# Wafer transfer robot with two hands

**Who needs it and why**
- Builders of wafer sorters and front-end modules. Their robot must swap a finished wafer for a fresh one without leaving the station.
- The tools run round the clock, so a robot must be repairable in place.

**Handling targets**
- 300 mm wafers, 0.775 mm thick, in 25-slot cassettes at 10 mm pitch
- Two hands that move independently and serve the same line; rated load 1 kg on each
- Reach at least 700 mm from the turn axis to the wafer's centre
- Turn range at least 300°; with both wafers drawn in, it turns inside a 1,000 mm circle
- Lift 300 mm/s, turn 180°/s, hands at least 1.1 m/s
- Repeatability ±0.1 mm at the wafer
- 3 million exchanges between overhauls

**Limits**
- Height with the lift down: 850 mm. Fixed body within 350 mm square, sockets included. Mass: 50 kg.
- ISO 14644-1 class 4 air at the wafer
- A power failure must neither drop a wafer nor let the lift sink
- A hand's motor changed in the tool within two hours

**Must fit**
- Tool frame: 11 mm holes on a 236 mm square; two 8 mm dowels 200 mm apart, 40 mm from the turn axis on the side away from the cables. The frame is open below the body.
- Existing controller: 200 V, 900 W of motors in total, 24 V DC. Its cables need a size 32 round receptacle, a 50-way ribbon socket and a 37-way D-sub.
- Vacuum 40 kPa below ambient, in two 4 mm tubes

**Volume and cost**
- 300 a year, at a factory cost of up to USD 9,000
- The maker is a robot builder with machining and assembly shops. Its suppliers cover castings, sheet metal, mouldings, extrusions, gears, plating, ceramics, harnesses and motion components.

# The design

## What one exchange asks of the axes

A cassette spans 24 × 10 = 240 mm. Raising a wafer off its slot takes about 10 mm, and the second hand sits one pitch higher, so the lift needs 260 mm. I give it 300 mm, with 5 mm of overrun at each end.

The moving mass is about 25 kg by estimate. With 2 kg of load the lift holds 27 × 9.81 = 265 N. Both arms out with rated loads tilt the turn axis by about 45 N m. The loads give 20 N × 0.78 m = 16 N m of that, and hands and links the rest.

## Two hands on one line

| Choice | Option | At the brief's limits | Result |
|---|---|---|---|
| Arms | Two folding arms, one motor each | Two servos; closed joints | Chosen |
| | Hands on linear slides | Two slots about 700 mm long, open beside the wafers | Too hard to keep clean |
| | One arm, two opposed hands | Hands are not independent; the second can follow only after half a turn of the wrist | Fails |
| | A servo in every arm joint | Four more servos and reducers, with cables through the elbows | Too costly |
| Lift | Ball screw, 10 mm lead | 265 × 0.010 / 2π = 0.42 N m to hold | Chosen |
| | Carriage hung on a belt | 265 N × 15.9 mm = 4.2 N m on a 20-tooth pulley | Needs another reducer |
| Arm motors | Hanging in the column | No added height | Chosen |
| | Upright in the head | About 79 mm taller: 841 of 850 mm | Uses up the height |

The wafer's centre lies 400 mm ahead of the wrist. To bring it back over the turn axis, two equal links must span 400 mm. I make them 202 mm, because stock belts of 610 and 565 mm then fit. The shoulder swings 160°, so the reach is 404 × cos 20° + 400 = 780 mm. Straight back, the wrist's outer edge turns at 454 mm.

The shoulders stand 124 mm apart, which leaves 12 mm between the 112 mm hubs. Both blades lie on the centre line, 10 mm apart. The upper one hangs from a C-shaped bracket. Its post stands 186 mm from the centre line, so the lower wafer, 150 mm in radius, passes inside it with 36 mm to spare. Between the lower wafer and the bracket's bar, which passes over it, 5.2 mm are free before sag, and 4 mm over the lower blade's thicker root.

## Holding the hand's heading without wrist motors

A 54-tooth pulley stands still at the shoulder and drives 27 teeth at the elbow. A 21-tooth pulley, fixed to the lower link, drives 42 teeth at the wrist. When the shoulder turns by θ, the elbow turns by −2θ and the wrist by +θ, so the heading stays.

The fixed pulleys sit on keyed tapers, which leave no play. Eccentric idlers inside each arm belt tension and time it. Steel-corded belts and strain-wave reducers serve the repeatability.

A blocked blade could overload these belts, so the controller trips a shoulder at 10 N m (±3) above its expected torque. I estimate 440 N in the lower belt then, against 600 N that its teeth bear; this needs a test. That is with the shoulder 20° from straight. The pull is about 302 + 46 / sin θ, so within 9° of straight back it passes 600 N. The forearm belt's pull, about 60 / sin θ, passes the 330 N that its teeth bear sooner, within about 10.5°. A lower trip there, or a shoulder range that starts later, must be worked out before release.

## What each drive needs and gives

- **Lift:** 265 N to hold; the 400 W motor and screw give 700 N rated and 2,100 N peak. At 300 mm/s the screw turns at 1,800 rpm. The rail blocks stand 98 mm apart in height. The arms' tilt and the weight's offset load each with about 340 N, a small part of a size 20 block's rating.
- **Turn:** about 1 kg m² with the arms in. Full speed in 0.3 s asks 10.5 N m; the drive is rated at 39 N m. A 2:1 belt and a 50:1 reducer put 180°/s at 3,000 motor rpm. The cables, not the torque, rule out a size 17 reducer: with a protective sleeve its 19 mm bore leaves 14 mm for a 15 mm bundle. The size 25 has a bore of 29 mm.
- **Shoulders:** 3 kg × 3.5 m/s² × 0.404 m = 4.2 N m, about 5 with the links; 22 N m rated. Their 150 W motors also drive through 100:1.

The turn reducer drives the column by friction. Eight class 12.9 M4 screws, at 3.6 kN each or more, hold 8 × 3.6 × 0.15 × 38.5 = 166 N m against the 98 N m peak.

## A column full of motors and cables

Two 40 mm motors side by side reach 44.7 mm from the axis, inside a bore of 48.6 mm radius. Two 60 mm frames would need a bore of about 129 mm. The column is therefore 112 mm across.

Nine lines pass through the turn axis. Between two clips they form a coil of 2.6 turns at 27 mm radius. Unwound by 170° it grows to 27 × 2.6 / 2.13 = 33 mm, or 40.5 mm with half the bundle, and should stay off the bore; the first harness must confirm it.

An energy chain follows the lift. Its innermost 5 mm motor cables bend at 43 mm, or 8.6 diameters. Vacuum tubes cross the arm joints through hollow shafts and rotary fittings, so they neither bend nor twist there.

## Air and suction

Going down, the column displaces 3 l/s. A fan in the foot, good for 10 l/s in free air, draws air in through the 1 mm gap round the column and out through the open frame. Skirts, labyrinths and sealed bearings shield the arm joints.

Three pads per blade hold with 3 × π × 8² × 0.04 = 24 N. The valves stay open without power.

## What is made, and how

| Pieces | Material | Process and its demand on the shape |
|---|---|---|
| Foot, top ring, carriage, head, links, hand brackets | 6061-T6 | Milled; pockets open to one side where possible, with cutter-sized corners |
| Spine | 6061-T6 | Extruded, rail seats milled; constant section |
| Column, pulleys, hubs, elbow discs | 6061-T6 | Turned; holes and teeth milled |
| Fixed and wrist shafts, eccentrics, ring nuts | 303 | Turned |
| Lids, head covers, seal ring | 5052-H32 | Laser-cut flat |
| Shells | 304 | Laser-cut, rolled, polished |
| Service plate, connector panel, hanger | 304 | Laser-cut and bent |
| Turn stop's block and lever | 7075-T6, 42CrMo4 | Milled |

The cost aim settles two of these. At 600 links of each kind a year I avoid casting tools, since every bearing seat would still need machining. The spine's extruded channel saves cutting 66 × 21 × 510 mm, or 1.9 kg of chips, from each robot.

Servos, reducers, screw, rails, bearings, belts, alumina blades, valves and connectors are bought.

## Building it and getting back in

Rails, carriage and screw go onto the spine first, then the turn drive, foot, column, posts and top ring. The head follows with its motors, then each arm from the shoulder outward, and last the hands and shells.

For service, two hatches slide out under the hubs and uncover the head's eight column screws. The head lifts on the coil's slack with both arms on. Either arm motor then comes out downward with its pulley.

## Check against the brief

- **Wafers and pitch:** met; blades 10 mm apart, 300 mm stroke.
- **Independent hands, 1 kg each:** met by the drive sums; blade sag to be tested.
- **Reach:** met, 780 mm against 700.
- **Turn range and circle:** met, 340° against 300° and 908 mm against 1,000.
- **Speeds:** lift and turn met; hand 0.404 × π = 1.27 m/s at mid-stroke against 1.1, met. While an arm is out, the turn axis only creeps.
- **Height, body:** met; 757 mm on the bumpers and 762 mm at the stroke's lower end against 850, and 146 mm from the axis to the sockets' front against 175.
- **Mass:** to be weighed; I estimate about 45 of the 50 kg allowed.
- **Frame, controller, vacuum connections:** met; 11 mm holes on a 236 mm square, and two 8 mm dowel holes 200 mm apart, 40 mm from the axis on the side away from the sockets. The box has the size 32 receptacle, the 50-way and 37-way sockets and two fittings for 4 mm tube; the motors total 900 W.
- **Repeatability, air class, 3 million exchanges, two-hour motor change:** to be tested.
- **Power failure:** met for the wafers while the house vacuum lasts, since suction stays on; missed for the lift. A spring brake holds it only while the lift belt is whole. That brake is in the motor, behind the belt; if the belt breaks, the lift sinks and can crush someone's fingers under the head. Before release the ball screw must get a spring brake of its own that closes when the belt breaks, tested by parting the belt under load. Three things have to be worked out: what senses the break, since the motor's encoder reads on as if the lift followed; the torque, which must stop a falling lift and not only hold it with 0.42 N m; and the seat on the screw, where 43 mm are free under the upper bearing block with the lift right up. The model doesn't have this brake.
- **Cost:** not costed; suppliers' prices and the shops' hours have to be added up against USD 9,000 before release.

Other weak spots: wound up, the coil bends its innermost motor cable at about 3.5 diameters, tighter than chain cables are usually rated for in motion. It must get a cable rated for that bend, and the harness needs a life test. A shoulder's drive belt can be changed only with that arm off.

design.py (build123d, millimetres) builds the pieces and their assembly, and ends with product, the parts list, where each made piece names the folder of its shop programs. Its other words: bodies: what moves as one, the first standing still; joins: how the copies of a body hold; joints: a tree, each at 0 in the pose drawn; stops: copies that meet at the end of a range; couples: gears, screws, belts and cables; cables: drawn only; order: each copy with the way it comes from, and how far; show: about six seconds of the product at work; stands: false if it is held, hung or bolted down; mounted: what a wall, door or bench holds; carries: the load of its use; yearly: how many are made in a year; spec: the ratings, loads, sizes and flows of such a product; turn: leaves its place by turning; drives: what moves each axis; tools: tool points with their payload; unit: two parts of one bought reducer or screw. Part 1 of 5:

FILE: design.py
"""Dual-arm wafer transfer robot: a lift, a turn axis and two belt-coupled radial arms with vacuum blades."""

from functools import cache
from math import acos, asin, atan2, cos, degrees, dist, hypot, pi, radians, sin, tan

from build123d import *


# ---------------------------------------------------------------- standards
PITCH = {3: 0.5, 4: 0.7, 5: 0.8, 6: 1, 8: 1.25}
TAP_DRILL = {3: 2.5, 4: 3.3, 5: 4.2, 6: 5, 8: 6.8}
CLEARANCE = {3: 3.4, 4: 4.5, 5: 5.5, 6: 6.6, 8: 9}
CAP_HEAD = {3: 5.5, 4: 7, 5: 8.5, 6: 10, 8: 13}  # ISO 4762
COUNTERBORE = {3: 6.5, 4: 8, 5: 9.5, 6: 11, 8: 15}
KEY = {3: 2.5, 4: 3, 5: 4, 6: 5, 8: 6}
SUNK_HEAD = 2.24  # ISO 10642, times the thread
DRILL_POINT, JIG_POINT = 140, 118
PRESS, SLIP = -0.02, 0.02  # reamed holes for dowels
JOURNAL = 0.01  # over the bore of a bearing that is pressed on
FIT, WIDE_FIT = 0.04, 0.1  # comes off each pilot, and off the one in the thin-walled column
LEAD, EDGE = 0.5, 0.8  # lead-in and outer chamfers
CORNER = 6.5  # inside corners of deep pockets

# ---------------------------------------------------------------- axes
STROKE, OVERRUN = 300, 5
LIFT_TRAVEL = STROKE + 2 * OVERRUN
TURN_RANGE, SHOULDER_RANGE = 170, 160
LINK, SHOULDER_X = 202, 62  # the links suit stock belts of 610 and 565, which go on with 1.2 and 2.1 to spare

# ---------------------------------------------------------------- body
BODY_R, SHELL_T, FLAT_Y, CREASE, SEAM = 125, 1.5, 115, 25, 0.1
FOOT_W, FOOT_T, FOOT_HOLES, FOOT_HOLE_D = 260, 15, 236, 11
FOOT_DOWELS = [(-100, 40), (100, 40)]  # for the tool's frame
RING_Z, RING_T = 525, 15
FRAME_H = RING_Z - FOOT_T
SHELL_GAP = 0.5
SEAL_R, SEAL_T, SEAL_SCREW_R = 98, 3, 90
POST_W, POST_CORNER, POST_R, POST_ANGLE = 15, 3, 115.9, 8
SIDE_SCREW_Z = [53 + 145 * k for k in range(4)]
FLAT_SCREW_Z = [123, 437]
FAN_AT, FAN_W, FAN_T, FAN_HOLES = (30, 0), 60, 25, 50  # draws in more air past the column than the 3 l/s that it displaces going down
GRILLE_D, GRILLE_PITCH = 9, 11
EARTHS = [(-20, -45), (-8, -45)]  # from the receptacle, and on to the head
EYEBOLT_X = 111  # two M8 threads for eyebolts, plugged in service
CELL_AT, CELL_D, CELL_L, CLIP_T, CLIP_W, CLIP_REACH = (70, -62), 14.5, 50.5, 1.5, 10, 14  # the encoders' AA cell
BELT_WELL_R, BELT_WELL_DEPTH = 22, 8  # lets the lift belt pass under its pulley

# Connector box, seen from outside, above the foot
BOX_W, BOX_H, BOX_D, BOX_Y, BOX_FACE, BOX_WALL = 138, 99, 22, -124, 4, 3
BOX_REBATE = BOX_Y + BOX_D + FLAT_Y - SHELL_T  # for the service plate
BOX_FEET = [(-62, -111), (62, -111)]
POWER_AT, POWER_FLANGE, POWER_HOLES = (-33, 48), 57, 44.5  # MIL-DTL-5015 box receptacle, size 32
POWER_REAR, POWER_THREAD, POWER_CUTOUT = 47.6, 50.8, 48.5  # its two barrels, and the hole for it
RIBBON_AT, RIBBON = (14, 51), (83, 15, 75, 66, 66)  # 50-way ribbon socket: length, width, screws, shell, rear shell
DSUB_AT, DSUB = (45, 42), (69.3, 12.5, 63.5, 55, 57.7)  # 37-way D-sub, IEC 60807 size 4
SOCKET_REAR_W, SOCKET_WINDOW_W, SOCKET_PLAY = 10.7, 11.6, 1.5
FITTINGS = [(34, 88), (58, 88)]
DISPLAY_AT, DISPLAY_W, DISPLAY_H, BEZEL, BEZEL_T, DISPLAY_ROW = (19, 473), 47, 37, 5, 2, 9

# Service plate behind the flat, with all that it carries
PLATE_W, PLATE_T, PLATE_Z, PLATE_LIP = 92, 4, 107, 35
PLATE_Y = -FLAT_Y + SHELL_T + PLATE_T
PLATE_FEET = [(-38, 110.5), (8, 110.5)]
PLATE_TOPS = [(-30, -86), (30, -86)]
BOARD_AT, BOARD_W, BOARD_H, BOARD_T, SPACER_H = (-10, 164), 72, 84, 1.6, 5
BOARD_HOLES = [(-31.5, -27), (31.5, -27), (-20, 37.5), (31.5, 37.5)]
VALVES, VALVE_L, VALVE_H, VALVE_D, VALVE_HOLES, FILTER_L = [(14, 216), (2, 234)], 34, 15, 16.5, 20, 22
POWER_D, ENCODER_D, SENSOR_D = 5, 4.5, 3  # chain-rated cables

# Energy chain from the service plate to the carriage
CHAIN_W, CHAIN_H, CHAIN_WALL, CHAIN_R, CHAIN_L = 26, 22, 2.5, 48.5, 320
CHAIN_X, CHAIN_Y, CHAIN_Z = -16.5, -75, (290, 135)  # the middle of its bend, and the pins of its fixed and its moving end
CHAIN_END_L, CHAIN_FOOT, CHAIN_SCREW_Z = 40, 14, (-20, -35)
CHAIN_LAYERS, CHAIN_LANE = (-5.5, 0, 5.5), 5.2  # the motor cables lie innermost, and roll on 8.6 times their diameter
CHAIN_BRACKET, CHAIN_BRACKET_SCREWS = (20, 30), [(-39, 257), (-39, 273)]

# Connector panel under the carriage, where the harness parts so that the turn belt can come off
PANEL_T, PANEL_X, PANEL_Z, PANEL_LIP, PANEL_SCREWS = 2, (30, 99), 46, 38, [(52, 20), (72, 20)]
PANEL_ROWS, TUBE_UNION_X = (74, 55), 91  # a row for each arm: power, signals, vacuum
POWER_PLUG = dict(x=45, w=15, h=11, mouth=10, tail=12, plug=10)  # 2 x 3 ways at a pitch of 4.2
SIGNAL_PLUG = dict(x=70, w=19, h=7.5, mouth=8, tail=7, plug=8)  # 2 x 6 ways at a pitch of 3
EAR, EAR_T, EAR_BARB, WINDOW_PLAY = 1.8, 0.8, 0.6, 0.1  # each socket snaps into its window by two ears
TUBE_UNION, UNION_NUT = (9, 26), (11, 3)  # thread and length; across flats and thickness

# The nine lines in the column are clipped to the panel and to a hanger under the head; between the clips they are a bundle that touches nothing
BUNDLE_D, BUNDLE_CLIP_Z, TONGUE_W = 15, (95, 400), 14
HANGER_T, HANGER_R, HANGER_X, HANGER_LIP, HANGER_SCREWS = 3, 4, (24, 40), 17, [(-28, -21), (-36, -21)]
COIL_R, COIL_TURNS, COIL_BEND = 27, 2.6, 25  # a coil, wrapped and heat-set on a mandrel, takes the twist clear of the column's bore; its slack lets the head be lifted off
COIL_Z, COIL_LEAD, COIL_RISES = 246, 31, [22] + 8 * [7.5] + [22]  # from bend to bend; it climbs faster where it leaves the axis and where it comes back

# ---------------------------------------------------------------- drives
BELT_PITCH, BELT_T, BELT_TOOTH, PITCH_LINE = 5, 1.6, 2.06, 0.57  # HTD 5M belts with steel cords
GROOVE_R, GROOVE_DEPTH, TIP_R = 1.53, 2.16, 0.48  # the 5M groove in its close-fitting form
NARROW, WIDE, BELT_PLAY, FLANGE_T, FLANGE_RIM = 11, 16, 0.5, 1.2, 2  # the teeth for belts of 10 and of 15
DRIVE_TEETH, TURN_TEETH, ARM_MOTOR_TEETH, ARM_INPUT_TEETH = 20, 40, 16, 32
SHOULDER_TEETH, ELBOW_TEETH, FIXED_TEETH, WRIST_TEETH = 54, 27, 21, 42
DRIVE_KEY, DRIVE_KEY_X, MOTOR_KEY_Z, KEY_PLAY = (5, 20), 4, 8, 0.3  # DIN 6885 A, for shafts of 14
LARGE_SERVO = dict(frame=60, corner=8, flange=6.5, pilot=50, spigot=3, circle=70, screw=5, shaft=14, reach=30, holes=4)
SMALL_SERVO = dict(frame=40, corner=4, flange=5, pilot=30, spigot=2.5, circle=46, screw=4, shaft=8, reach=25, holes=2)
LIFT_MOTOR_L, TURN_MOTOR_L, ARM_MOTOR_L, SHAFT_FLAT = 126, 70, 81, 0.5
TURN_UNIT = dict(d=110, flange=22, pilot=80, circle=102, screw=4, out=86, top=43, out_circle=77, out_holes=8, shaft=38, bore=29, tail=32)
ARM_UNIT = dict(d=80, flange=14, pilot=64, circle=74, screw=3, out=64, top=30, out_circle=54, out_holes=6, shaft=25, bore=19, tail=22)
TURN_RATIO, ARM_RATIO, SCREW_LEAD = 50, 50, 10
NUT_D, NUT_H, NUT_THREAD, NOTCH_D, NOTCH_DEPTH = 21, 5, 15, 3, 2  # ring nuts, M15 x 1

# Lift
SPINE_Y, SPINE_W, SPINE_BACK, CHANNEL_W, CHANNEL_Y, RAIL_LIP = 89, 156, 116, 66, 108, 2
SPINE_SCREWS, SPINE_DOWELS = [(-44, 100), (44, 100)], [(-65, 94.5), (65, 94.5)]
RAIL_X, RAIL_W, RAIL_H, RAIL_L, RAIL_Z, RAIL_PITCH = 58, 20, 15.5, 500, 20, 60
BLOCK_W, BLOCK_L, BLOCK_H, BLOCK_HOLES, BLOCK_Z = 42, 66.5, 28, 32, (66, 164)
SCREW_Y, SCREW_D, SCREW_Z, SCREW_TOP = 84, 20, 13.5, 505
BALL_NUT_D, BALL_NUT_FLANGE, BALL_NUT_CIRCLE = 36, 58, 47  # DIN 69051
BALL_NUT_ROOM = BALL_NUT_D + 1  # the nut finds its place on the screw, and is tightened there
SCREW_BEARING = (15, 32, 9)
SUPPORT_Y, SUPPORT_BOLTS, LOWER_SUPPORT_Z, LOWER_SUPPORT_H, UPPER_SUPPORT_H = 65, 24, 41, 22, 15
SUPPORT_SHOULDER, CAP_T, SUPPORT_DOWEL_Z, SCREW_THREAD_L = 4, 3, 16.5, 6
LIFT_TEETH_Z, MOTOR_R, LIFT_MOTOR_ANGLE = 22, 88.5, 211
STAND_H, STAND_DECK, STAND_PILOT, STAND_FOOT, STAND_BOLTS = 39, 8, 4, 8, [(-2, -38), (-2, 38)]
CHEEK_Z, CHEEK_H, CHEEK_W, CHEEK_T = 40, 150, 44, 14
CHEEK_RELIEF = 7  # the lower corners stay clear of the lift belt when the bumpers give
CHEEK_Y = SPINE_Y - BLOCK_H - CHEEK_T
CHEEK_BOLT_X, CHEEK_BOLT_Z = 11, (100, 125)
BUMPER_D, BUMPER_H = 14, CHEEK_Z - FOOT_T  # four give 1350 N/mm, and stop the lift from full speed before the head meets the top ring
BUMPERS = [(s * (RAIL_X + x), 53) for s in (-1, 1) for x in (-7, 9)]  # the rail blocks pass them at 1
LIMIT_Z, LIMIT_T, FLAG_T, FLAG_SCREWS = (89, 125, 398), 7.4, 3, (66, 74)  # the limits trip 1 beyond the stroke, 4 before the bumpers

# Turn axis
CARRIAGE_Z, CARRIAGE_H, CARRIAGE_DECK, CARRIAGE_R, CARRIAGE_FRONT, MOTOR_STEP = 90, 45, 12, 56.5, -59.5, 4
DECK_Z = CARRIAGE_Z + CARRIAGE_H
TURN_MOTOR_ANGLE, TURN_PLATE_T, TURN_PLATE_BOLTS, TURN_TEETH_Z = -30, 8, [(10, -37), (-10, 37)], 111
STOP_ANGLE, STOP_R, STOP_BLOCK, STOP_CAP = 164, 58, (38, 43, 39), (5, 16, 16)  # the cap: its plate, and its upstand's length and height
STOP_PIVOT_X, STOP_BOLT_Y, STOP_DOWELS, TURN_PIN = 88, 15, [(66, 14), (66, -6)], (8, 36)
LEVER_T, LEVER_W, LEVER_BOSS, LEVER_NOSE, STOP_PAD, STOP_PAD_X = 12, 10, 15, (50, 3), (18, 12), 70  # the pads take the 5 J of a full-speed overrun in 6 mm at the nose
TURN_LUG_R, TURN_LUG, MARK = (43.5, 55.5), [(16, 4), (9, 16)], (5, 12)  # width and depth of root and tip; it meets the lever 1.2 degrees beyond each end of the range
COLUMN_D, COLUMN_BORE, COLUMN_SEAT, COLUMN_CIRCLE = 112, 97.2, 98, 105
COLUMN_FOOT_Z, COLUMN_FOOT_T, SPIGOT_H, TURN_PILOT = DECK_Z + TURN_UNIT["top"], 14, 3, 60
SLEEVE_D, SLEEVE_BORE, SLEEVE_Z, SLEEVE_CIRCLE = 27, 24, 102, 36
COLUMN_TOP_ANGLES = (62.5, 70.5)  # in each quarter; the head's screws are reached between the hubs

# ---------------------------------------------------------------- head
HEAD_Z, HEAD_H, HEAD_CREASE, HEAD_CORNER = 544, 56, (21.5, 60.5, 12), (101, 26, 25)
LID_T, LID_RIM, LID_PLAY = 2.5, 2, 0.2
HEAD_SCREWS = [(sx * x, sy * y) for x, y in ((64, 51), (112, 30)) for sx in (-1, 1) for sy in (-1, 1)]
CORNER_SCREW_ANGLE, CORNER_SCREW_Z = 25, 5
HATCH_X, HATCH_SCREWS = 51, [(-45, 58), (45, 58)]  # the middle of the cover is two hatches, which lift over the rim and slide out under the hubs
HEAD_FLOOR, HEAD_SOCKET, HEAD_ROOM_Y, SADDLE_ANGLE, ARM_UNIT_Z = 10, 2, 66, 120, 588
ARM_MOTOR_AT, ARM_PLATE_T, ARM_TEETH_Z = (-1, -21), 6, 567  # the right arm's motor; its pulley passes its plate's bore, so that it comes out downward
ARM_PLATE_BOLT_X, ARM_PLATE_BOLT_Y, MOTOR_OPENING, ARM_BELT_ROOM = 5.5, 29, (47, 84), 61
MARK_R, ORIGIN_ANGLE, SENSOR_HOLE, SENSOR_HOLE_D = 47, 38, (29.5, 34), 8.5  # each shoulder has its origin at that angle, with the arm drawn in
SENSOR_PLATE_W, SENSOR_PLATE_T, SENSOR_REACH, SENSOR_GAP = 10, 3, 22, 1  # a sensor is set in its plate on the bench, and slid in under its hub
SKIRT_R, LUG_R, LUG_HALF, LUG_Z = 53, 40.5, 10, 1  # the hub's lug meets a buffer 1 degree beyond each end of the range
BUFFER, BUFFER_R, BUFFER_Z = (12, 14, 4, 6), 44.5, 10  # diameter, length and stud; it takes the 2 J of a full-speed overrun in 3 mm
SEGMENT_R, SEGMENT_H, SEGMENT_PIN_ANGLE, SEGMENT_SCREW_ANGLE, HEAD_PIN, HEAD_PIN_DEPTH = (41, 52), 16, 30, 50, (6, 24), 12
HEAD_EARTH = (34, -26)
TUBE_D, TUBE_SLOT, TUBE_DEPTH = 4, 7, 5
COLUMN_Z = COLUMN_FOOT_Z + COLUMN_FOOT_T
COLUMN_L = HEAD_Z + HEAD_SOCKET - COLUMN_Z

# ---------------------------------------------------------------- arms
HUB_Z, SHOULDER_R, ELBOW_R, WRIST_R = 603, 56, 42, 45
LOWER_Z, LOWER_H, CAP_H = 624, 39, 14
FORE_Z, FORE_H = 670, 30
LINK_WALL, LINK_FLOOR, BOSS_R, LOWER_ROOF, FORE_ROOF = 4, 4, 3.5, 23.7, 23
TAPER, TAPER_Z = 10, LINK_FLOOR + 2  # the fixed pulleys stand 2 over the floor on tapers of 1 in 10; 6 N m on the nut draws one down by 0.3
LOWER_TEETH_Z, FORE_TEETH_Z = (TAPER_Z + FLANGE_T, TAPER_Z + FLANGE_T + WIDE), (10, 10 + NARROW)
HUB_PILOT, HUB_BEARING, HUB_DOWEL = 40, (17, 26, 5), (37, 0)
SHAFT_D, SHAFT_BORE, SHAFT_FOOT, SHAFT_FOOT_T, SHAFT_CIRCLE = 17, 10.2, 38, 6, 29
TAPER_KEY, TAPER_KEY_X, TAPER_KEY_Z, LOWER_NUT_Z, FORE_NUT_Z = (3, 6), 6.5, 5.5, LOWER_TEETH_Z[1], 14
UNION_D, UNION_L, UNION_BODY, UNION_SCREW_Z = 10, 33, 20, 16  # a rotary union stands in each fixed shaft
SHOULDER_UNION_Z, ELBOW_UNION_Z = -10, -30  # from the link above; the shoulder's set screw is reached inside the link, with the pulley off
SWIVEL_L, SWIVEL_BODY = 20, 9  # and a rotary fitting hangs under each hand
SHOULDER_SHAFT_Z, ELBOW_SHAFT_Z = HEAD_Z + HEAD_FLOOR - 1, LOWER_Z - 4
ROLLER, ROLLER_Z, ROLLER_CIRCLES, LABYRINTH = (20, 70, 12), 29, (28, 57), 0.5  # crossed-roller ring RU 42
ELBOW_ROOM, ELBOW_HOLE, ELBOW_SCREW_Z, ELBOW_SCREW_HOLE = 48, 47, 14, 3.2  # the close holes clock the elbow pulley within 0.4 degrees
CAP_PILOT, CAP_PILOT_H, CAP_SCREW_R = 78, 1.5, 33
WRIST_BEARING, WRIST_BEARING_Z, WRIST_BOSS, WRIST_ROOM = (30, 42, 7), (14.25, 23), 48, 35.5
SNAP_RING, SNAP_GROOVE_W = (38, 44.5, 1.75), 1.85  # a ring without lugs, in the groove of DIN 472
PRELOAD_SHIM = (26.6, 29.8, 1)
WRIST_BORE, WRIST_CIRCLE, WRIST_FLANGE, WRIST_TOP, WRIST_SPLIT = 14, 23, 56, 39, 17
WRIST_LID_R, WRIST_LID_SCREW_R = 43.2, 38.8
IDLER, ECCENTRIC, ECCENTRIC_HEAD, ECCENTRIC_FLATS, COLLAR_D, COLLAR_T, IDLER_PAD = (17, 30, 7), 3.5, 4, 14, 20, 1, 24
LOWER_IDLERS, FORE_IDLERS = [(122, -20.5), (122, 20.5)], [(90, -17), (90, 17)]  # a pair takes up belts of 609.3 to 611.5, and of 564.4 to 566.5
LOWER_GUIDE, FORE_GUIDE, GUIDE_Y, GUIDE_W = ((66, 145), 34.3), ((35, 132), 25.2), 9, 4.2  # a pillar on each side of the idlers holds the tube at this height, under the lid
GUARD_W, GUARD_T, GUARD_L, GUARD_R, GUARD_SCREW_Y = 20, 6, 20, 23.5, 6  # on the wrist's lid, and holds the tube down under the pulley's teeth

# ---------------------------------------------------------------- hands, from the wrist axis, +y toward the wafer
HAND_R, HAND_Z, HAND_T, TONGUE_T, TONGUE_X = 35, 703, 14, 7.5, 100
SPACER_D, HOLDER_Z, HOLDER_T, HOLDER_W, HOLDER_Y = 62, 720, 12, 90, (22, 105)
BRACKET_Y, POST_X, BAR_END, BAR_Z, BAR_T, BRACKET_CORNER = (20, 90), (124, 154), -92, 742, 15, 3
POST_MID = sum(POST_X) / 2
POST_SCREWS, POST_DOWELS, POST_PORT = [(POST_MID, 29), (POST_MID, 81)], [(POST_MID, 41), (POST_MID, 69)], (POST_MID, 55)
HAND_CIRCLE, HAND_CLOCK, HAND_DOWEL_ANGLE = 44, 75, 139
LEVEL_ANGLES = (99, 209, 319)  # three set screws push against the four screws of each hand, and level its blade
WAY_W, WAY_DEPTH, STRIP_W, STRIP_T, STRIP_RECESS, PORT_D = 4, 3, 10, 1, 1.2, 2.5  # vacuum ways; a glued strip stays under the face
O_RING, O_RING_GAP, SHIM_T = (4, 1.5), 1.2, 1
O_RING_SEAT = O_RING[0] + 2 * O_RING[1]
BLADE_T, PAD_H, PAD_D, BLADE_PITCH = 2.7, 0.3, 20, 10
ROOT_T, STEP_Y = 5, 240  # the blade is thick up to 10 behind the wafer
BLADE_W, BLADE_TIP, CROTCH, PRONG_W = 112, 500, 330, 22
ROOT_W, ROOT_Y, BLADE_PORT, WAFER_Y = 50, 35, (0, 45), 400
BLADE_SCREWS, BLADE_DOWELS = [(x, y) for x in (-18, 18) for y in (58, 82)], [(-18, 70), (18, 70)]
BLADE_SLOT = 0.5  # a blade sits on one dowel by a hole, and on the other by a slot with this much room each way
PADS, FORK = [(0, 290), (-45, 470), (45, 470)], 345
GROOVE_W, GROOVE_Z = 3.2, (0.7, 2)  # the channel that is fired into each blade
LOWER_BLADE_Z = HOLDER_Z + HOLDER_T + SHIM_T
UPPER_BLADE_Z = LOWER_BLADE_Z + BLADE_PITCH


# ================================================================ places
def polar(r, angle, centre=(0, 0)):
    return centre[0] + r * cos(radians(angle)), centre[1] + r * sin(radians(angle))


def circle_of(d, count, start=0, centre=(0, 0)):
    return [polar(d / 2, start + 360 * k / count, centre) for k in range(count)]


def square_of(side, centre=(0, 0)):
    return [(centre[0] + sx * side / 2, centre[1] + sy * side / 2) for sx in (-1, 1) for sy in (-1, 1)]


def moved(points, x=0, y=0, angle=0):
    """The points, turned about the origin and then shifted."""
    return [polar(hypot(*p), degrees(atan2(p[1], p[0])) + angle, (x, y)) for p in points]


def on_top(points, z):
    """Mouths of holes, or seats of screws, on a face that looks up."""
    return [Pos(x, y, z) for x, y in points]


def beneath(points, z):
    return [Pos(x, y, z) * Rot(X=180) for x, y in points]


def on_front(points, y):
    """The same on a face that looks toward -y; the points are (x, z)."""
    return [Pos(x, y, z) * Rot(X=90) for x, z in points]


def on_back(points, y):
    return [Pos(x, y, z) * Rot(X=-90) for x, z in points]


def radial(r, angle, z, inward=False):
    return Rot(Z=angle) * Pos(r, 0, z) * Rot(Y=-90 if inward else 90)


def sunk(places, depth):
    return [p * Pos(Z=-depth) for p in places]


def pulley_r(teeth):
    return teeth * BELT_PITCH / (2 * pi) - PITCH_LINE


def tooth_form(teeth):
    """How far out a groove's centre lies, and the angle from it to the centre of the tooth's rounded tip."""
    centre, tip = pulley_r(teeth) - GROOVE_DEPTH + GROOVE_R, pulley_r(teeth) - TIP_R
    return centre, degrees(acos((centre ** 2 + tip ** 2 - (GROOVE_R + TIP_R) ** 2) / (2 * centre * tip)))


def servo_holes(servo):
    return circle_of(servo["circle"], servo["holes"], 45)


def unit_holes(unit):
    return circle_of(unit["circle"], 8, 22.5)


def output_holes(unit):
    return circle_of(unit["out_circle"], unit["out_holes"], 180 / unit["out_holes"])


def lid_screws(r, guide):
    """Three round a link's first axis, and a pair on each pillar inside its belt."""
    return [polar(r - 2 * BOSS_R, a) for a in (105, 180, 255)] + [(x, side * GUIDE_Y) for x in guide[0] for side in (-1, 1)]


def taper_r(z):
    """Of a fixed shaft, at that height in its link."""
    return (SHAFT_D + JOURNAL - (z - TAPER_Z) / TAPER) / 2


def idler_z(teeth_z):
    return sum(teeth_z) / 2 - IDLER[2]


def mirrored(points):
    """The left shoulder's points, then the right one's, which are given from its axis."""
    return [(s * (SHOULDER_X + x), y) for s in (-1, 1) for x, y in points]


POST_ANGLES = [POST_ANGLE, 180 - POST_ANGLE, 180 + POST_ANGLE, -POST_ANGLE]
POSTS = [polar(POST_R, a) for a in POST_ANGLES]
SEAL_SCREWS = circle_of(2 * SEAL_SCREW_R, 6)
EYEBOLTS = [(-EYEBOLT_X, 0), (EYEBOLT_X, 0)]
GRILLE = [FAN_AT] + [p for rows, start in ((1, 0), (2 * cos(pi / 6), 30), (2, 0)) for p in circle_of(2 * rows * GRILLE_PITCH, 6, start, FAN_AT)]
RAIL_HOLES = [10 + RAIL_PITCH * k for k in range(9)]
LIFT_MOTOR_AT, TURN_MOTOR_AT = polar(MOTOR_R, LIFT_MOTOR_ANGLE), polar(MOTOR_R, TURN_MOTOR_ANGLE)
UPPER_SUPPORT_Z = SCREW_TOP - 1
SUPPORT_SCREWS = [(x, z + 7.5) for z in (LOWER_SUPPORT_Z, UPPER_SUPPORT_Z) for x in (-SUPPORT_BOLTS, SUPPORT_BOLTS)]
SUPPORT_DOWELS = [(x, LOWER_SUPPORT_Z + SUPPORT_DOWEL_Z) for x in (-SUPPORT_BOLTS, SUPPORT_BOLTS)]
CAP_SCREWS = [(x, y) for x in (-24, 24) for y in (-10, 10)]
BALL_NUT_SCREWS = circle_of(BALL_NUT_CIRCLE, 4, 45, (0, SCREW_Y))
BLOCK_SCREWS = [p for z in BLOCK_Z for p in square_of(BLOCK_HOLES, (0, z))]
CHEEK_SCREWS = [(x, z) for x in (-CHEEK_BOLT_X, CHEEK_BOLT_X) for z in CHEEK_BOLT_Z]
CHEEK_DOWELS = [(0, z) for z in CHEEK_BOLT_Z]
STOP_SCREWS = [(STOP_PIVOT_X, y) for y in (-STOP_BOLT_Y, STOP_BOLT_Y)]
LEVER_Z, ORIGIN_Z = STOP_BLOCK[2] - LEVER_T - 0.5, COLUMN_FOOT_Z + COLUMN_FOOT_T / 2
COLUMN_DOWELS = [polar(COLUMN_CIRCLE / 2, STOP_ANGLE + 90), polar(COLUMN_CIRCLE / 2, 45)]  # at its foot and at its top
COLUMN_FOOT_SCREWS = circle_of(COLUMN_CIRCLE, 8, STOP_ANGLE + 22.5)
COLUMN_TOP_SCREWS = [p for a in COLUMN_TOP_ANGLES for s in (-1, 1) for p in circle_of(COLUMN_CIRCLE, 2, s * a)]
SLEEVE_SCREWS = circle_of(SLEEVE_CIRCLE, 3)
CHAIN_ENDS = [Pos(CHAIN_X + s * CHAIN_R, CHAIN_Y, z) for s, z in zip((-1, 1), CHAIN_Z)]
CHAIN_SCREWS = [radial(CHAIN_FOOT, 0, z, inward=True) for z in CHAIN_SCREW_Z]
CLIP_R = CELL_D / 2 + CLIP_T  # from a clip's axis to the face that it is screwed to
VALVE_SCREWS = [(x + s * VALVE_HOLES / 2, z) for x, z in VALVES for s in (-1, 1)]
DISPLAY_SCREWS = [(0, s * (DISPLAY_H / 2 + 6)) for s in (-1, 1)]
ARM_UNIT_SCREWS = [p for p in unit_holes(ARM_UNIT) if abs(degrees(atan2(p[1], p[0]))) < SADDLE_ANGLE]
ARM_PLATE_BOLTS = [(s * ARM_PLATE_BOLT_X, ARM_PLATE_BOLT_Y) for s in (-1, 1)]
SHAFT_SCREWS, SHAFT_DOWELS = circle_of(SHAFT_CIRCLE, 4, 45), circle_of(SHAFT_CIRCLE, 2, 90)
SEGMENT_ANGLE, SEGMENT_HALF = SHOULDER_RANGE / 2 - 90, 180 - SHOULDER_RANGE / 2 - LUG_HALF - 1  # its middle, and from there to each buffer's face
SEGMENT_PINS, SEGMENT_SCREWS = ([polar(sum(SEGMENT_R) / 2, s * a) for s in (-1, 1)] for a in (SEGMENT_PIN_ANGLE, SEGMENT_SCREW_ANGLE))
HEAD_PINS, HEAD_STOP_SCREWS = (mirrored(moved(points, angle=SEGMENT_ANGLE)) for points in (SEGMENT_PINS, SEGMENT_SCREWS))
BUFFER_SEATS = [Rot(Z=s * SEGMENT_HALF) * Pos(BUFFER_R, -s * BUFFER[1], BUFFER_Z) * Rot(X=-s * 90) for s in (-1, 1)]
SHOULDER_SENSORS, SENSOR_HOLES = mirrored([polar(MARK_R, 90 + ORIGIN_ANGLE)]), [(s * SENSOR_HOLE[0], SENSOR_HOLE[1]) for s in (-1, 1)]
SENSOR_PLATE_SCREWS = moved(SHOULDER_SENSORS, y=SENSOR_REACH)
HEAD_HATCH_SCREWS = HATCH_SCREWS + moved(HATCH_SCREWS, angle=180)
CORNER_SCREWS = [Pos(sx * HEAD_CORNER[0], sy * HEAD_CORNER[1]) * radial(HEAD_CORNER[2], 90 - sx * (90 - sy * CORNER_SCREW_ANGLE), CORNER_SCREW_Z) for sx in (-1, 1) for sy in (-1, 1)]
LOWER_LID_SCREWS, FORE_LID_SCREWS = lid_screws(SHOULDER_R, LOWER_GUIDE), lid_screws(ELBOW_R, FORE_GUIDE)
ROLLER_INNER_SCREWS, ROLLER_OUTER_SCREWS = (circle_of(d, 6, 30) for d in ROLLER_CIRCLES)
ELBOW_CAP_SCREWS, ELBOW_CAP_DOWEL = [polar(CAP_SCREW_R, a) for a in (-95, -40, 40, 95)], (CAP_SCREW_R, 0)
WRIST_SCREWS, WRIST_DOWEL = circle_of(WRIST_CIRCLE, 6), polar(WRIST_CIRCLE / 2, 30)
WRIST_LID_SCREWS = [polar(WRIST_LID_SCREW_R, a) for a in (-85, 0, 85)]
GUARD_SCREWS = [(-GUARD_R, s * GUARD_SCREW_Y) for s in (-1, 1)]
HAND_SCREWS, HAND_DOWEL = circle_of(HAND_CIRCLE, 4, HAND_CLOCK), polar(HAND_CIRCLE / 2, HAND_DOWEL_ANGLE)
LEVEL_SCREWS = [polar(HAND_CIRCLE / 2, a) for a in LEVEL_ANGLES]
CLIP_SCREW = (CELL_AT[0], CELL_AT[1] + CLIP_REACH)
HOLDER_PORT, BAR_PORT = (SHOULDER_X, BLADE_PORT[1]), (-SHOULDER_X, BLADE_PORT[1])


# ================================================================ sketches and features
def disc(r, centre=(0, 0)):
    with BuildSketch() as s:
        with Locations(centre):
            Circle(r)
    return s.sketch


def panel(w, h, r=0, centre=(0, 0)):
    with BuildSketch() as s:
        with Locations(centre):
            RectangleRounded(w, h, r) if r else Rectangle(w, h)
    return s.sketch


def polygon(*points):
    with BuildSketch() as s:
        Polygon(*points, align=None)
    return s.sketch


def wrap(*circles):
    """The outline of a band laid anticlockwise round circles (x, y, r); it runs inside those with a negative r."""
    normals = [atan2(b[1] - a[1], b[0] - a[0]) - acos((a[2] - b[2]) / dist(a[:2], b[:2])) for a, b in zip(circles, circles[1:] + circles[:1])]
    with BuildSketch() as s:
        with BuildLine():
            for k, (x, y, r) in enumerate(circles):
                come, go, after = normals[k - 1], normals[k], circles[(k + 1) % len(circles)]
                sweep = (go - come) % (2 * pi) if r > 0 else -((come - go) % (2 * pi))
                ThreePointArc(*(polar(r, degrees(come + f * sweep), (x, y)) for f in (0, 0.5, 1)))
                Line(polar(r, degrees(go), (x, y)), polar(after[2], degrees(go), after[:2]))
        make_face()
    return s.sketch


def slot(a, b, w):
    return wrap((*a, w / 2), (*b, w / 2))


def blended(sketch, r, where=lambda v: True):
    """The sketch with each sharp corner rounded."""
    face = sketch.face()
    corners = []
    for v in face.vertices():
        ways = [e % (0 if (e @ 0 - Vector(v)).length < 1e-4 else 1) for e in face.edges() if min((e @ t - Vector(v)).length for t in (0, 1)) < 1e-4]
        if len(ways) == 2 and ways[0].cross(ways[1]).length > 0.02 and where(v):
            corners.append(v)
    return Sketch([face.fillet_2d(r, corners)])


def raise_(sketch, z0, z1, mode=Mode.ADD):
    extrude(Pos(Z=z0) * sketch, z1 - z0, dir=(0, 0, 1), mode=mode)


def pocket(sketch, z0, z1):
    raise_(sketch, z0, z1, Mode.SUBTRACT)


def break_rims(builder, size=EDGE):
    levels = builder.edges().filter_by(Plane.XY).group_by(Axis.Z)
    chamfer(levels[0] + levels[-1], size)


def turned(*profile, mode=Mode.ADD):
    """Revolves the outline (r, z) about Z; a third number chamfers that corner."""
    points = []
    for k, p in enumerate(profile):
        if len(p) == 2:
            points.append(p)
            continue
        for q in (profile[k - 1], profile[(k + 1) % len(profile)]):
            f = p[2] / dist(p[:2], q[:2])
            points.append((p[0] + f * (q[0] - p[0]), p[1] + f * (q[1] - p[1])))
    revolve(Plane.XZ * polygon(*points), Axis.Z, mode=mode)


def holes(places, *steps, point=180):
    """Holes whose wall runs through the steps (diameter, depth), and ends in a point of that angle."""
    d, depth = steps[-1]
    with BuildPart() as tool:
        turned((0, 0), *((d / 2, -z) for d, z in steps), (0, -depth - d / 2 * tan(radians(90 - point / 2))))
    with Locations(*places):
        add(tool.part, mode=Mode.SUBTRACT)


def drilled(places, d, depth):
    holes(places, (d, 0), (d, depth))


def tapped(places, m, engaged):
    """A blind thread for a screw that goes in so far."""
    full = engaged + 1.5 * PITCH[m]
    holes(places, (m, 0), (m, full), (TAP_DRILL[m], full), (TAP_DRILL[m], full + 1.6 * PITCH[m]), point=DRILL_POINT)


def tapped_through(places, m, depth):
    drilled(places, m, depth)


def cleared(places, m, depth):
    drilled(places, CLEARANCE[m], depth)


def counterbored(places, m, depth, head):
    holes(places, (COUNTERBORE[m], 0), (COUNTERBORE[m], head), (CLEARANCE[m], head), (CLEARANCE[m], depth))


def countersunk(places, m, depth):
    holes(places, (SUNK_HEAD * m, 0), (CLEARANCE[m], (SUNK_HEAD * m - CLEARANCE[m]) / 2), (CLEARANCE[m], depth))


def reamed(places, d, depth, blind=False):
    core = round(d - 0.2, 1)
    holes(places, (d + 0.6, 0), (d, 0.3), (d, depth), *([(core, depth), (core, depth + 0.6)] if blind else []), point=DRILL_POINT if blind else 180)


def jig_reamed(places, d, depth):
    holes(places, (d + 0.6, 0), (d, 0.3), (d, depth + 0.5), point=JIG_POINT)


def seat(places, d, depth):
    """A bore for a bearing or a pilot, with its lead-in."""
    holes(places, (d + 2 * LEAD, 0), (d, LEAD), (d, depth))


def grooves(teeth, z0, z1):
    """Round grooves between teeth with rounded tips."""
    r, (centre, half), share = pulley_r(teeth), tooth_form(teeth), GROOVE_R / (GROOVE_R + TIP_R)
    x, y = polar(r - TIP_R, half)
    flank, pitch = (centre + share * (x - centre), share * y), 360 / teeth
    with BuildLine(mode=Mode.PRIVATE) as tooth:
        RadiusArc(polar(r, -half), (flank[0], -flank[1]), -TIP_R)
        ThreePointArc((flank[0], -flank[1]), (r - GROOVE_DEPTH, 0), flank)
        RadiusArc(flank, polar(r, half), -TIP_R)
        RadiusArc(polar(r, half), polar(r, pitch - half), -r)
    outline = Face(Wire([e.rotate(Axis.Z, k * pitch) for k in range(teeth) for e in tooth.edges()]))
    pocket(disc(r + 1) - outline, z0, z1)


def bent_lip(x, top, t, r, length):
    """On a sheet that lies on z = 0: a lip between the two x, bent toward -z, whose outer face lies at y = top."""
    centre = (top - t - r, -r)
    with BuildSketch(mode=Mode.PRIVATE) as section:
        with BuildLine():
            for radius in (r, r + t):
                bend = CenterArc(centre, radius, 0, 90)
                Line(bend @ 0, (centre[0] + radius, t - length))
            Line((centre[0], 0), (centre[0], t))
            Line((top - t, t - length), (top, t - length))
        make_face()
    extrude(Plane.YZ.offset(x[0]) * section.sketch, x[1] - x[0], dir=(1, 0, 0))


def key_at(key, x, z, mode=Mode.ADD):
    """A round-ended key (width, length) that lies on x and reaches up from z, or its seat in a shaft."""
    w, length = key
    extrude(Plane.YZ.offset(x) * slot((0, z + w / 2), (0, z + length - w / 2), w), w, dir=(1, 0, 0), mode=mode)


def keyway_reach(key, x):
    return x + key[0] + KEY_PLAY


def keyway(key, x, z0, z1):
    reach = keyway_reach(key, x)
    pocket(panel(reach, key[0], 0, (reach / 2, 0)), z0, z1)


ORIGIN = [(0, 0)]


# ================================================================ body
def make_foot():
    with BuildPart() as p:
        raise_(panel(FOOT_W, FOOT_W, 10), 0, FOOT_T)
        break_rims(p)
        drilled(on_top(square_of(FOOT_HOLES), FOOT_T), FOOT_HOLE_D, FOOT_T)
        reamed(beneath(FOOT_DOWELS, 0), 8 + SLIP, FOOT_T)
        reamed(on_top(SPINE_DOWELS, FOOT_T), 5 + SLIP, FOOT_T)
        counterbored(beneath(SPINE_SCREWS, 0), 8, FOOT_T, 8.5)
        counterbored(beneath(POSTS, 0), 5, FOOT_T, 5.5)
        counterbored(beneath(BOX_FEET, 0), 4, FOOT_T, 4.5)
        tapped_through(on_top(moved(STAND_BOLTS, *LIFT_MOTOR_AT, LIFT_MOTOR_ANGLE), FOOT_T), 6, FOOT_T)
        tapped(on_top(BUMPERS, FOOT_T), 5, 7)
        tapped(on_top(square_of(FAN_HOLES, FAN_AT) + EARTHS + [CLIP_SCREW], FOOT_T), 4, 7.5)
        pocket(disc(BELT_WELL_R, (0, SCREW_Y)), FOOT_T - BELT_WELL_DEPTH, FOOT_T)
        drilled(on_top(GRILLE, FOOT_T), GRILLE_D, FOOT_T)  # the tool's frame leaves it open
    return p.part


def spine_section(stock=0):
    """The extrusion, with stock on the rail seats, their shoulders and the channel's floor."""
    lip = RAIL_X - RAIL_W / 2
    half = [(CHANNEL_W / 2, CHANNEL_Y - stock), (CHANNEL_W / 2, SPINE_Y - RAIL_LIP), (lip + stock, SPINE_Y - RAIL_LIP), (lip + stock, SPINE_Y - stock),
            (SPINE_W / 2, SPINE_Y - stock), (SPINE_W / 2, SPINE_Y + 4), (CHANNEL_W / 2 + 5, SPINE_BACK)]
    return half + [(-x, y) for x, y in reversed(half)]


def make_spine():
    with BuildPart() as p:
        raise_(polygon(*spine_section()), 0, FRAME_H)
        tapped(on_front([(s * RAIL_X, RAIL_Z - FOOT_T + z) for s in (-1, 1) for z in RAIL_HOLES], SPINE_Y), 5, 9)
        tapped_through(on_front(moved(SUPPORT_SCREWS, y=-FOOT_T), CHANNEL_Y), 6, SPINE_BACK - CHANNEL_Y)
        reamed(on_front(moved(SUPPORT_DOWELS, y=-FOOT_T), CHANNEL_Y), 5 + SLIP, SPINE_BACK - CHANNEL_Y)
        tapped(beneath(SPINE_SCREWS, 0) + on_top(SPINE_SCREWS, FRAME_H), 8, 13.5)
        jig_reamed(beneath(SPINE_DOWELS, 0) + on_top(SPINE_DOWELS, FRAME_H), 5 + PRESS, 10)
    return p.part


def make_post():
    with BuildPart() as p:
        raise_(panel(POST_W, POST_W, POST_CORNER), 0, FRAME_H)
        tapped(beneath(ORIGIN, 0) + on_top(ORIGIN, FRAME_H), 5, 10.5)
        tapped([radial(POST_W / 2, 0, z - FOOT_T) for z in SIDE_SCREW_Z], 4, 6.5)
        tapped([radial(POST_W / 2, 180, z + 8 - FOOT_T) for z in LIMIT_Z], 3, 6)
    return p.part


def make_top_ring():
    with BuildPart() as p:
        raise_(disc(BODY_R), 0, RING_T)
        break_rims(p)
        pocket(disc(COLUMN_D / 2 + 4), 0, RING_T)
        pocket(disc(SEAL_R + 0.5), RING_T - SEAL_T, RING_T)
        tapped_through(on_top(SEAL_SCREWS, RING_T - SEAL_T), 3, RING_T - SEAL_T)
        countersunk(on_top(PLATE_TOPS, RING_T - SEAL_T), 4, RING_T - SEAL_T)
        counterbored(on_top(SPINE_SCREWS, RING_T), 8, RING_T, 8.5)
        counterbored(on_top(POSTS, RING_T), 5, RING_T, 5.5)
        reamed(beneath(SPINE_DOWELS, 0), 5 + SLIP, 11, blind=True)
        tapped(beneath(BUMPERS, 0), 5, 7)
        tapped_through(on_top(EYEBOLTS, RING_T), 8, RING_T)
    return p.part


def make_seal_ring():
    with BuildPart() as p:
        raise_(disc(SEAL_R) - disc(COLUMN_D / 2 + 1), 0, SEAL_T)
        countersunk(on_top(SEAL_SCREWS, SEAL_T), 3, SEAL_T)
    return p.part


SHELL_H, SHELL_Z = FRAME_H - 2 * SHELL_GAP, FOOT_T + SHELL_GAP
CREASE_X = (BODY_R - FLAT_Y * cos(radians(CREASE))) / sin(radians(CREASE)) - 2 * SHELL_T * tan(radians(CREASE / 2))
NOTCH_ANGLE = degrees(asin((BOX_W / 2 + SHELL_GAP) / (BODY_R - SHELL_T)))
SHELL_WINDOW = (DISPLAY_W + 2, DISPLAY_H + 2, 3)


def make_front_shell():
    crease = (CREASE_X, -FLAT_Y + 2 * SHELL_T)
    with BuildPart() as p:
        with BuildSketch():
            with BuildLine():
                for t in (0, SHELL_T):
                    Line((0, -FLAT_Y + t), (CREASE_X, -FLAT_Y + t))
                    bend = CenterArc(crease, 2 * SHELL_T - t, -90, CREASE)
                    roll = CenterArc((0, 0), BODY_R - t, CREASE - 90, 90 - CREASE - SEAM)
                    Line(bend @ 1, roll @ 0)
                Line(polar(BODY_R, -SEAM), polar(BODY_R - SHELL_T, -SEAM))
                mirror(about=Plane.YZ)
            make_face()
        extrude(amount=SHELL_H)
        pocket(polygon((0, 0), polar(2 * BODY_R, -90 - NOTCH_ANGLE), polar(2 * BODY_R, NOTCH_ANGLE - 90)), 0, BOX_H)
        extrude(Plane.XZ.offset(FLAT_Y) * panel(*SHELL_WINDOW, (DISPLAY_AT[0], DISPLAY_AT[1] - SHELL_Z)), -SHELL_T, mode=Mode.SUBTRACT)
        cleared(on_front([(0, z - SHELL_Z) for z in FLAT_SCREW_Z], -FLAT_Y), 4, SHELL_T)
        cleared([radial(BODY_R + 1, a, z - SHELL_Z) for a in POST_ANGLES[2:] for z in SIDE_SCREW_Z], 4, 4)
    return p.part


def make_rear_shell():
    with BuildPart() as p:
        with BuildSketch():
            with BuildLine():
                outer, inner = (CenterArc((0, 0), BODY_R - t, SEAM, 180 - 2 * SEAM) for t in (0, SHELL_T))
                Line(outer @ 0, inner @ 0)
                Line(outer @ 1, inner @ 1)
            make_face()
        extrude(amount=SHELL_H)
        cleared([radial(BODY_R + 1, a, z - SHELL_Z) for a in POST_ANGLES[:2] for z in SIDE_SCREW_Z], 4, 4)
    return p.part


def socket_screws(at, socket):
    return [(at[0], at[1] + s * socket[2] / 2) for s in (-1, 1)]

def make_connector_box():
    """Lies on its open back; y is the height above the foot."""
    x, top, inside = BOX_W / 2 - BOX_WALL, BOX_H - BOX_WALL, BOX_D - BOX_FACE
    with BuildPart() as p:
        raise_(panel(BOX_W, BOX_H, 1, (0, BOX_H / 2)), 0, BOX_D)
        chamfer(p.edges().group_by(Axis.Z)[-1], LEAD)
        room = polygon((10 - x, 4), (x - 10, 4), (x - 10, 14), (x, 14), (x, top), (22, top), (12, top - 4), (-x, top - 4), (-x, 14), (10 - x, 14))
        pocket(blended(room, 3.5), 0, inside)
        pocket(panel(PLATE_W + 2, 20, 0, (0, BOX_H - 5)), 0, BOX_REBATE)
        pocket(disc(POWER_CUTOUT / 2, POWER_AT), inside, BOX_D)
        for at, socket in ((RIBBON_AT, RIBBON), (DSUB_AT, DSUB)):
            pocket(panel(SOCKET_WINDOW_W, socket[4] + SOCKET_PLAY, 2.2, at), inside, BOX_D)
            tapped_through(on_top(socket_screws(at, socket), BOX_D), 3, BOX_FACE)
        tapped_through(on_top(square_of(POWER_HOLES, POWER_AT), BOX_D), 4, BOX_FACE)
        tapped_through(on_top(FITTINGS, BOX_D), 8, BOX_FACE)
        tapped(beneath(moved(PLATE_FEET, y=-FOOT_T), BOX_REBATE), 3, 5)
        tapped(on_front([(x, BOX_Y + BOX_D - y) for x, y in BOX_FEET], 0), 4, 9.5)
    return p.part


PLATE_BEND_Z = RING_Z - 2 * PLATE_T
PLATE_M3 = [*moved(BOARD_HOLES, *BOARD_AT), *VALVE_SCREWS, *moved(DISPLAY_SCREWS, *DISPLAY_AT)]


def service_plate_face(top):
    shoulder = FOOT_T + BOX_H + SHELL_GAP
    face = polygon((-PLATE_W / 2, PLATE_Z), (20, PLATE_Z), (20, shoulder), (PLATE_W / 2, shoulder), (PLATE_W / 2, top), (-PLATE_W / 2, top))
    return face - panel(DISPLAY_W + 0.5, DISPLAY_H + 0.5, 2, DISPLAY_AT)


def make_service_plate():
    """Lies on its inner face; y is the height above the floor."""
    with BuildPart() as p:
        raise_(service_plate_face(PLATE_BEND_Z), 0, PLATE_T)
        bent_lip((-PLATE_W / 2, PLATE_W / 2), RING_Z, PLATE_T, PLATE_T, PLATE_LIP)
        cleared(beneath(PLATE_FEET, 0), 3, PLATE_T)
        tapped_through(beneath(PLATE_M3, 0), 3, PLATE_T)
        countersunk(on_top(CHAIN_BRACKET_SCREWS, PLATE_T), 4, PLATE_T)
        tapped_through(beneath([(0, z) for z in FLAT_SCREW_Z], 0), 4, PLATE_T)
        tapped_through(on_back([(x, PLATE_Y - y) for x, y in PLATE_TOPS], RING_Z), 4, PLATE_T)
    return p.part


def make_bezel():
    with BuildPart() as p:
        raise_(panel(DISPLAY_W + 2 * BEZEL, DISPLAY_H + 2 * BEZEL, 6) - panel(DISPLAY_W + 0.5, DISPLAY_H + 0.5, 2), 0, BEZEL_T)
    return p.part


def make_board():
    """Its parts face into the body, so its x runs against the robot's."""
    with BuildPart() as p:
        raise_(panel(BOARD_W, BOARD_H), 0, BOARD_T)
        drilled(on_top([(-x, y) for x, y in BOARD_HOLES], BOARD_T), 3.2, BOARD_T)
    return p.part


CHAIN_BRACKET_AT = (CHAIN_X - CHAIN_R + CHAIN_FOOT + CHAIN_BRACKET[0] / 2, CHAIN_Z[0] - CHAIN_END_L + CHAIN_BRACKET[1] / 2)


def make_chain_bracket():
    """Stands on the service plate, and holds the energy chain's fixed end; its x runs against the robot's."""
    (w, h), (x, z) = CHAIN_BRACKET, CHAIN_BRACKET_AT
    with BuildPart() as p:
        raise_(panel(w, h), 0, CHAIN_Y + 8 - PLATE_Y)
        tapped(beneath([(x - a, b - z) for a, b in CHAIN_BRACKET_SCREWS], 0), 4, 8)
        tapped([Pos(Y=CHAIN_Z[0] + down - z) * radial(w / 2, 0, CHAIN_Y - PLATE_Y) for down in CHAIN_SCREW_Z], 4, 10.5)
    return p.part


# ================================================================ lift
def support_body(height):
    """A bearing block that fits the spine's channel, about the screw's axis."""
    depth = CHANNEL_Y - SUPPORT_Y
    raise_(panel(CHANNEL_W - 1, depth, 2, (0, CHANNEL_Y - SCREW_Y - depth / 2)), 0, height)
    pocket(disc(SCREW_BEARING[1] / 2 - 2), 0, height)
    cleared(on_front([(x, z - LOWER_SUPPORT_Z) for x, z in SUPPORT_SCREWS[:2]], SUPPORT_Y - SCREW_Y), 6, depth)


def make_lower_support():
    with BuildPart() as p:
        support_body(LOWER_SUPPORT_H)
        seat(on_top(ORIGIN, LOWER_SUPPORT_H), SCREW_BEARING[1], LOWER_SUPPORT_H - SUPPORT_SHOULDER)
        tapped(on_top(CAP_SCREWS, LOWER_SUPPORT_H), 4, 7)
        jig_reamed(on_back(moved(SUPPORT_DOWELS, y=-LOWER_SUPPORT_Z), CHANNEL_Y - SCREW_Y), 5 + PRESS, 7)
    return p.part


def make_upper_support():
    with BuildPart() as p:
        support_body(UPPER_SUPPORT_H)
        seat(beneath(ORIGIN, 0), SCREW_BEARING[1], UPPER_SUPPORT_H - SUPPORT_SHOULDER)
    return p.part


def make_bearing_cap():
    with BuildPart() as p:
        raise_(panel(60, 38, 4) - disc(SCREW_BEARING[1] / 2 - 2), 0, CAP_T)
        cleared(on_top(CAP_SCREWS, CAP_T), 4, CAP_T)
    return p.part


def bolt_slots(points, m, z0, z1, along=0):
    for at in points:
        pocket(slot(polar(-1.5, along, at), polar(1.5, along, at), CLEARANCE[m]), z0, z1)


def motor_seat(servo, z, depth):
    seat(on_top(ORIGIN, z), servo["pilot"], depth)
    tapped_through(on_top(servo_holes(servo), z), servo["screw"], depth)


def make_motor_stand():
    """Slides on its slots to tension the lift belt; +x points away from the robot's axis."""
    servo = LARGE_SERVO
    belt = degrees(atan2(SCREW_Y - LIFT_MOTOR_AT[1], -LIFT_MOTOR_AT[0])) - LIFT_MOTOR_ANGLE
    with BuildPart() as p:
        raise_(panel(servo["frame"], servo["frame"], servo["corner"]), 0, STAND_H)
        raise_(panel(22, 94, 4, (STAND_BOLTS[0][0], 0)), 0, STAND_FOOT)
        fillet([e for e in p.edges().filter_by(Axis.Z) if abs(abs(e.center().Y) - servo["frame"] / 2) < 0.01 and abs(e.length - STAND_FOOT) < 0.01], 4.5)
        pocket(slot((0, 0), polar(60, belt), 38), 0, STAND_H - STAND_DECK)
        seat(on_top(ORIGIN, STAND_H), servo["pilot"], STAND_PILOT)
        pocket(disc(19), 0, STAND_H)
        tapped(on_top(servo_holes(servo), STAND_H), servo["screw"], 7.5)
        bolt_slots(STAND_BOLTS, 6, 0, STAND_FOOT, belt)
    return p.part


def make_cheek():
    """Lies on the face that meets the rail blocks; y is the height above the floor."""
    with BuildPart() as p:
        raise_(panel(CHEEK_W, CHEEK_H, 0, (0, CHEEK_Z + CHEEK_H / 2)), 0, CHEEK_T)
        chamfer(p.edges().filter_by(Axis.Z).group_by(Axis.Y)[0], CHEEK_RELIEF)
        fillet(p.edges().filter_by(Axis.Z).group_by(Axis.Y)[-1], 2)
        counterbored(on_top(BLOCK_SCREWS, CHEEK_T), 5, CHEEK_T, 5.5)
        counterbored(beneath(CHEEK_SCREWS, 0), 6, CHEEK_T, 6.5)
        reamed(on_top(CHEEK_DOWELS, CHEEK_T), 5 + SLIP, CHEEK_T)
    return p.part


def on_both_rails(points):
    return [(s * RAIL_X + x, z) for s in (-1, 1) for x, z in points]


def make_carriage():
    wing, boss, deck = RAIL_X + CHEEK_W / 2, BALL_NUT_FLANGE / 2, CARRIAGE_H - CARRIAGE_DECK
    with BuildPart() as p:
        side = [(-88.5, CHEEK_Y), *moved([(STOP_R + STOP_BLOCK[0], STOP_BLOCK[1] / 2)], angle=STOP_ANGLE), (-CARRIAGE_R, -6.2), (-CARRIAGE_R, -14)]  # under the turn stop
        chain = CHAIN_X + CHAIN_R + CHAIN_FOOT
        front = [(-30, CARRIAGE_FRONT), (chain, CARRIAGE_FRONT), (chain, -90)]
        ear = [(78, -90), (114, -40), (97, -20), (97, -3), (wing, 5)]  # under the turn motor
        back = [(wing, CHEEK_Y), (boss, CHEEK_Y), (boss, CHANNEL_Y - 2), (-boss, CHANNEL_Y - 2), (-boss, CHEEK_Y)]
        raise_(blended(polygon(*side, *front, *ear, *back), CORNER), 0, CARRIAGE_H)
        pocket(Rot(Z=TURN_MOTOR_ANGLE) * panel(80, 200, 0, (CARRIAGE_R + 40, 0)), CARRIAGE_H - MOTOR_STEP, CARRIAGE_H)
        pocket(wrap((0, 0, TURN_UNIT["pilot"] / 2 + 1), (*TURN_MOTOR_AT, 19)), 0, deck)
        seat(on_top(ORIGIN, CARRIAGE_H), TURN_UNIT["pilot"], CARRIAGE_DECK)
        pocket(disc(19, TURN_MOTOR_AT), deck, CARRIAGE_H)
        seat(on_top([(0, SCREW_Y)], CARRIAGE_H), BALL_NUT_ROOM, CARRIAGE_H)
        tapped(on_top(unit_holes(TURN_UNIT), CARRIAGE_H), 4, 8)
        tapped(on_top(BALL_NUT_SCREWS, CARRIAGE_H), 6, 10)
        tapped(on_top(moved(TURN_PLATE_BOLTS, *TURN_MOTOR_AT, TURN_MOTOR_ANGLE), CARRIAGE_H - MOTOR_STEP), 5, 11)
        tapped(on_top(moved(STOP_SCREWS, angle=STOP_ANGLE), CARRIAGE_H), 6, 11)
        reamed(on_top(moved(STOP_DOWELS, angle=STOP_ANGLE), CARRIAGE_H), 8 + PRESS, 12, blind=True)
        tapped(beneath([polar(r, POST_ANGLES[1]) for r in FLAG_SCREWS], 0), 3, 5)
        tapped(beneath(PANEL_SCREWS, 0), 4, 8)
        tapped(on_back(moved(on_both_rails(CHEEK_SCREWS), y=-CARRIAGE_Z), CHEEK_Y), 6, 12.5)
        jig_reamed(on_back(moved(on_both_rails(CHEEK_DOWELS), y=-CARRIAGE_Z), CHEEK_Y), 5 + PRESS, 10)
        tapped([Pos(Z=-CARRIAGE_Z) * CHAIN_ENDS[1] * at for at in CHAIN_SCREWS], 4, 10.5)
    return p.part


def make_flag():
    """Passes the lift's sensors at 1 mm; x is the distance from the robot's axis."""
    tip, heel = POST_R - POST_W / 2 - LIMIT_T - 1, FLAG_SCREWS[0] - 6
    with BuildPart() as p:
        raise_(panel(tip - heel, 10, 1, ((tip + heel) / 2, 0)), 0, FLAG_T)
        cleared(on_top([(r, 0) for r in FLAG_SCREWS], FLAG_T), 3, FLAG_T)
    return p.part


PANEL_BEND_Z = CARRIAGE_Z - 2 * PANEL_T


def connector_panel_face(top):
    """With a window for each socket, and a tongue that reaches up to the bundle's clip."""
    (left, right), tongue, neck = PANEL_X, [CLIP_REACH + s * TONGUE_W / 2 for s in (-1, 1)], PANEL_BEND_Z - 6
    tip, heel = BUNDLE_CLIP_Z[0] + CLIP_W / 2, neck - TONGUE_W
    face = polygon((left, PANEL_Z), (right, PANEL_Z), (right, top), (left, top), (left, neck), (tongue[1], neck), (tongue[1], tip), (tongue[0], tip), (tongue[0], heel), (left, heel))
    windows = [panel(size["w"] + 2 * (EAR + WINDOW_PLAY), size["h"] + 2 * WINDOW_PLAY, 0, (size["x"], z)) for size in (POWER_PLUG, SIGNAL_PLUG) for z in PANEL_ROWS]
    bores = [disc(TUBE_UNION[0] / 2 + WINDOW_PLAY, (TUBE_UNION_X, z)) for z in PANEL_ROWS] + [disc(CLEARANCE[4] / 2, (CLIP_REACH, BUNDLE_CLIP_Z[0]))]
    return blended(face, 2, lambda v: v.Y != top) - windows - bores


def make_connector_panel():
    """Lies on the face that takes the clip; y is the height above the floor."""
    with BuildPart() as p:
        raise_(connector_panel_face(PANEL_BEND_Z), 0, PANEL_T)
        bent_lip(PANEL_X, CARRIAGE_Z, PANEL_T, PANEL_T, PANEL_LIP)
        cleared(on_back([(x, -CLIP_R - y) for x, y in PANEL_SCREWS], CARRIAGE_Z), 4, PANEL_T)
    return p.part


# ================================================================ turn axis and head
def drive_pulley(teeth, width, bore, hub_d, hub_h, screw):
    """Teeth from z = 0, then flange and hub; a set screw at +x bears on the shaft's key or flat."""
    r, flange = pulley_r(teeth), width + FLANGE_T
    turned((bore / 2, 0, LEAD), (r, 0), (r, width), (r + FLANGE_RIM, width), (r + FLANGE_RIM, flange), (hub_d / 2, flange), (hub_d / 2, flange + hub_h, 0.3), (bore / 2, flange + hub_h, LEAD))
    grooves(teeth, 0, width)
    tapped_through([radial(hub_d / 2, 0, flange + hub_h / 2)], screw, hub_d / 2)


DRIVE_PULLEY = (DRIVE_TEETH, WIDE, LARGE_SERVO["shaft"], 30, 7, 4)  # teeth, their width, bore, hub, hub's height, set screw
TURN_PULLEY = (TURN_TEETH, NARROW, TURN_UNIT["shaft"], 50, 7, 4)
ARM_MOTOR_PULLEY = (ARM_MOTOR_TEETH, NARROW, SMALL_SERVO["shaft"], 20, 6, 3)
ARM_INPUT_PULLEY = (ARM_INPUT_TEETH, NARROW, ARM_UNIT["shaft"], 35, 6, 3)


def make_drive_pulley():
    with BuildPart() as p:
        drive_pulley(*DRIVE_PULLEY)
        keyway(DRIVE_KEY, DRIVE_KEY_X, 0, 2 * WIDE)
    return p.part
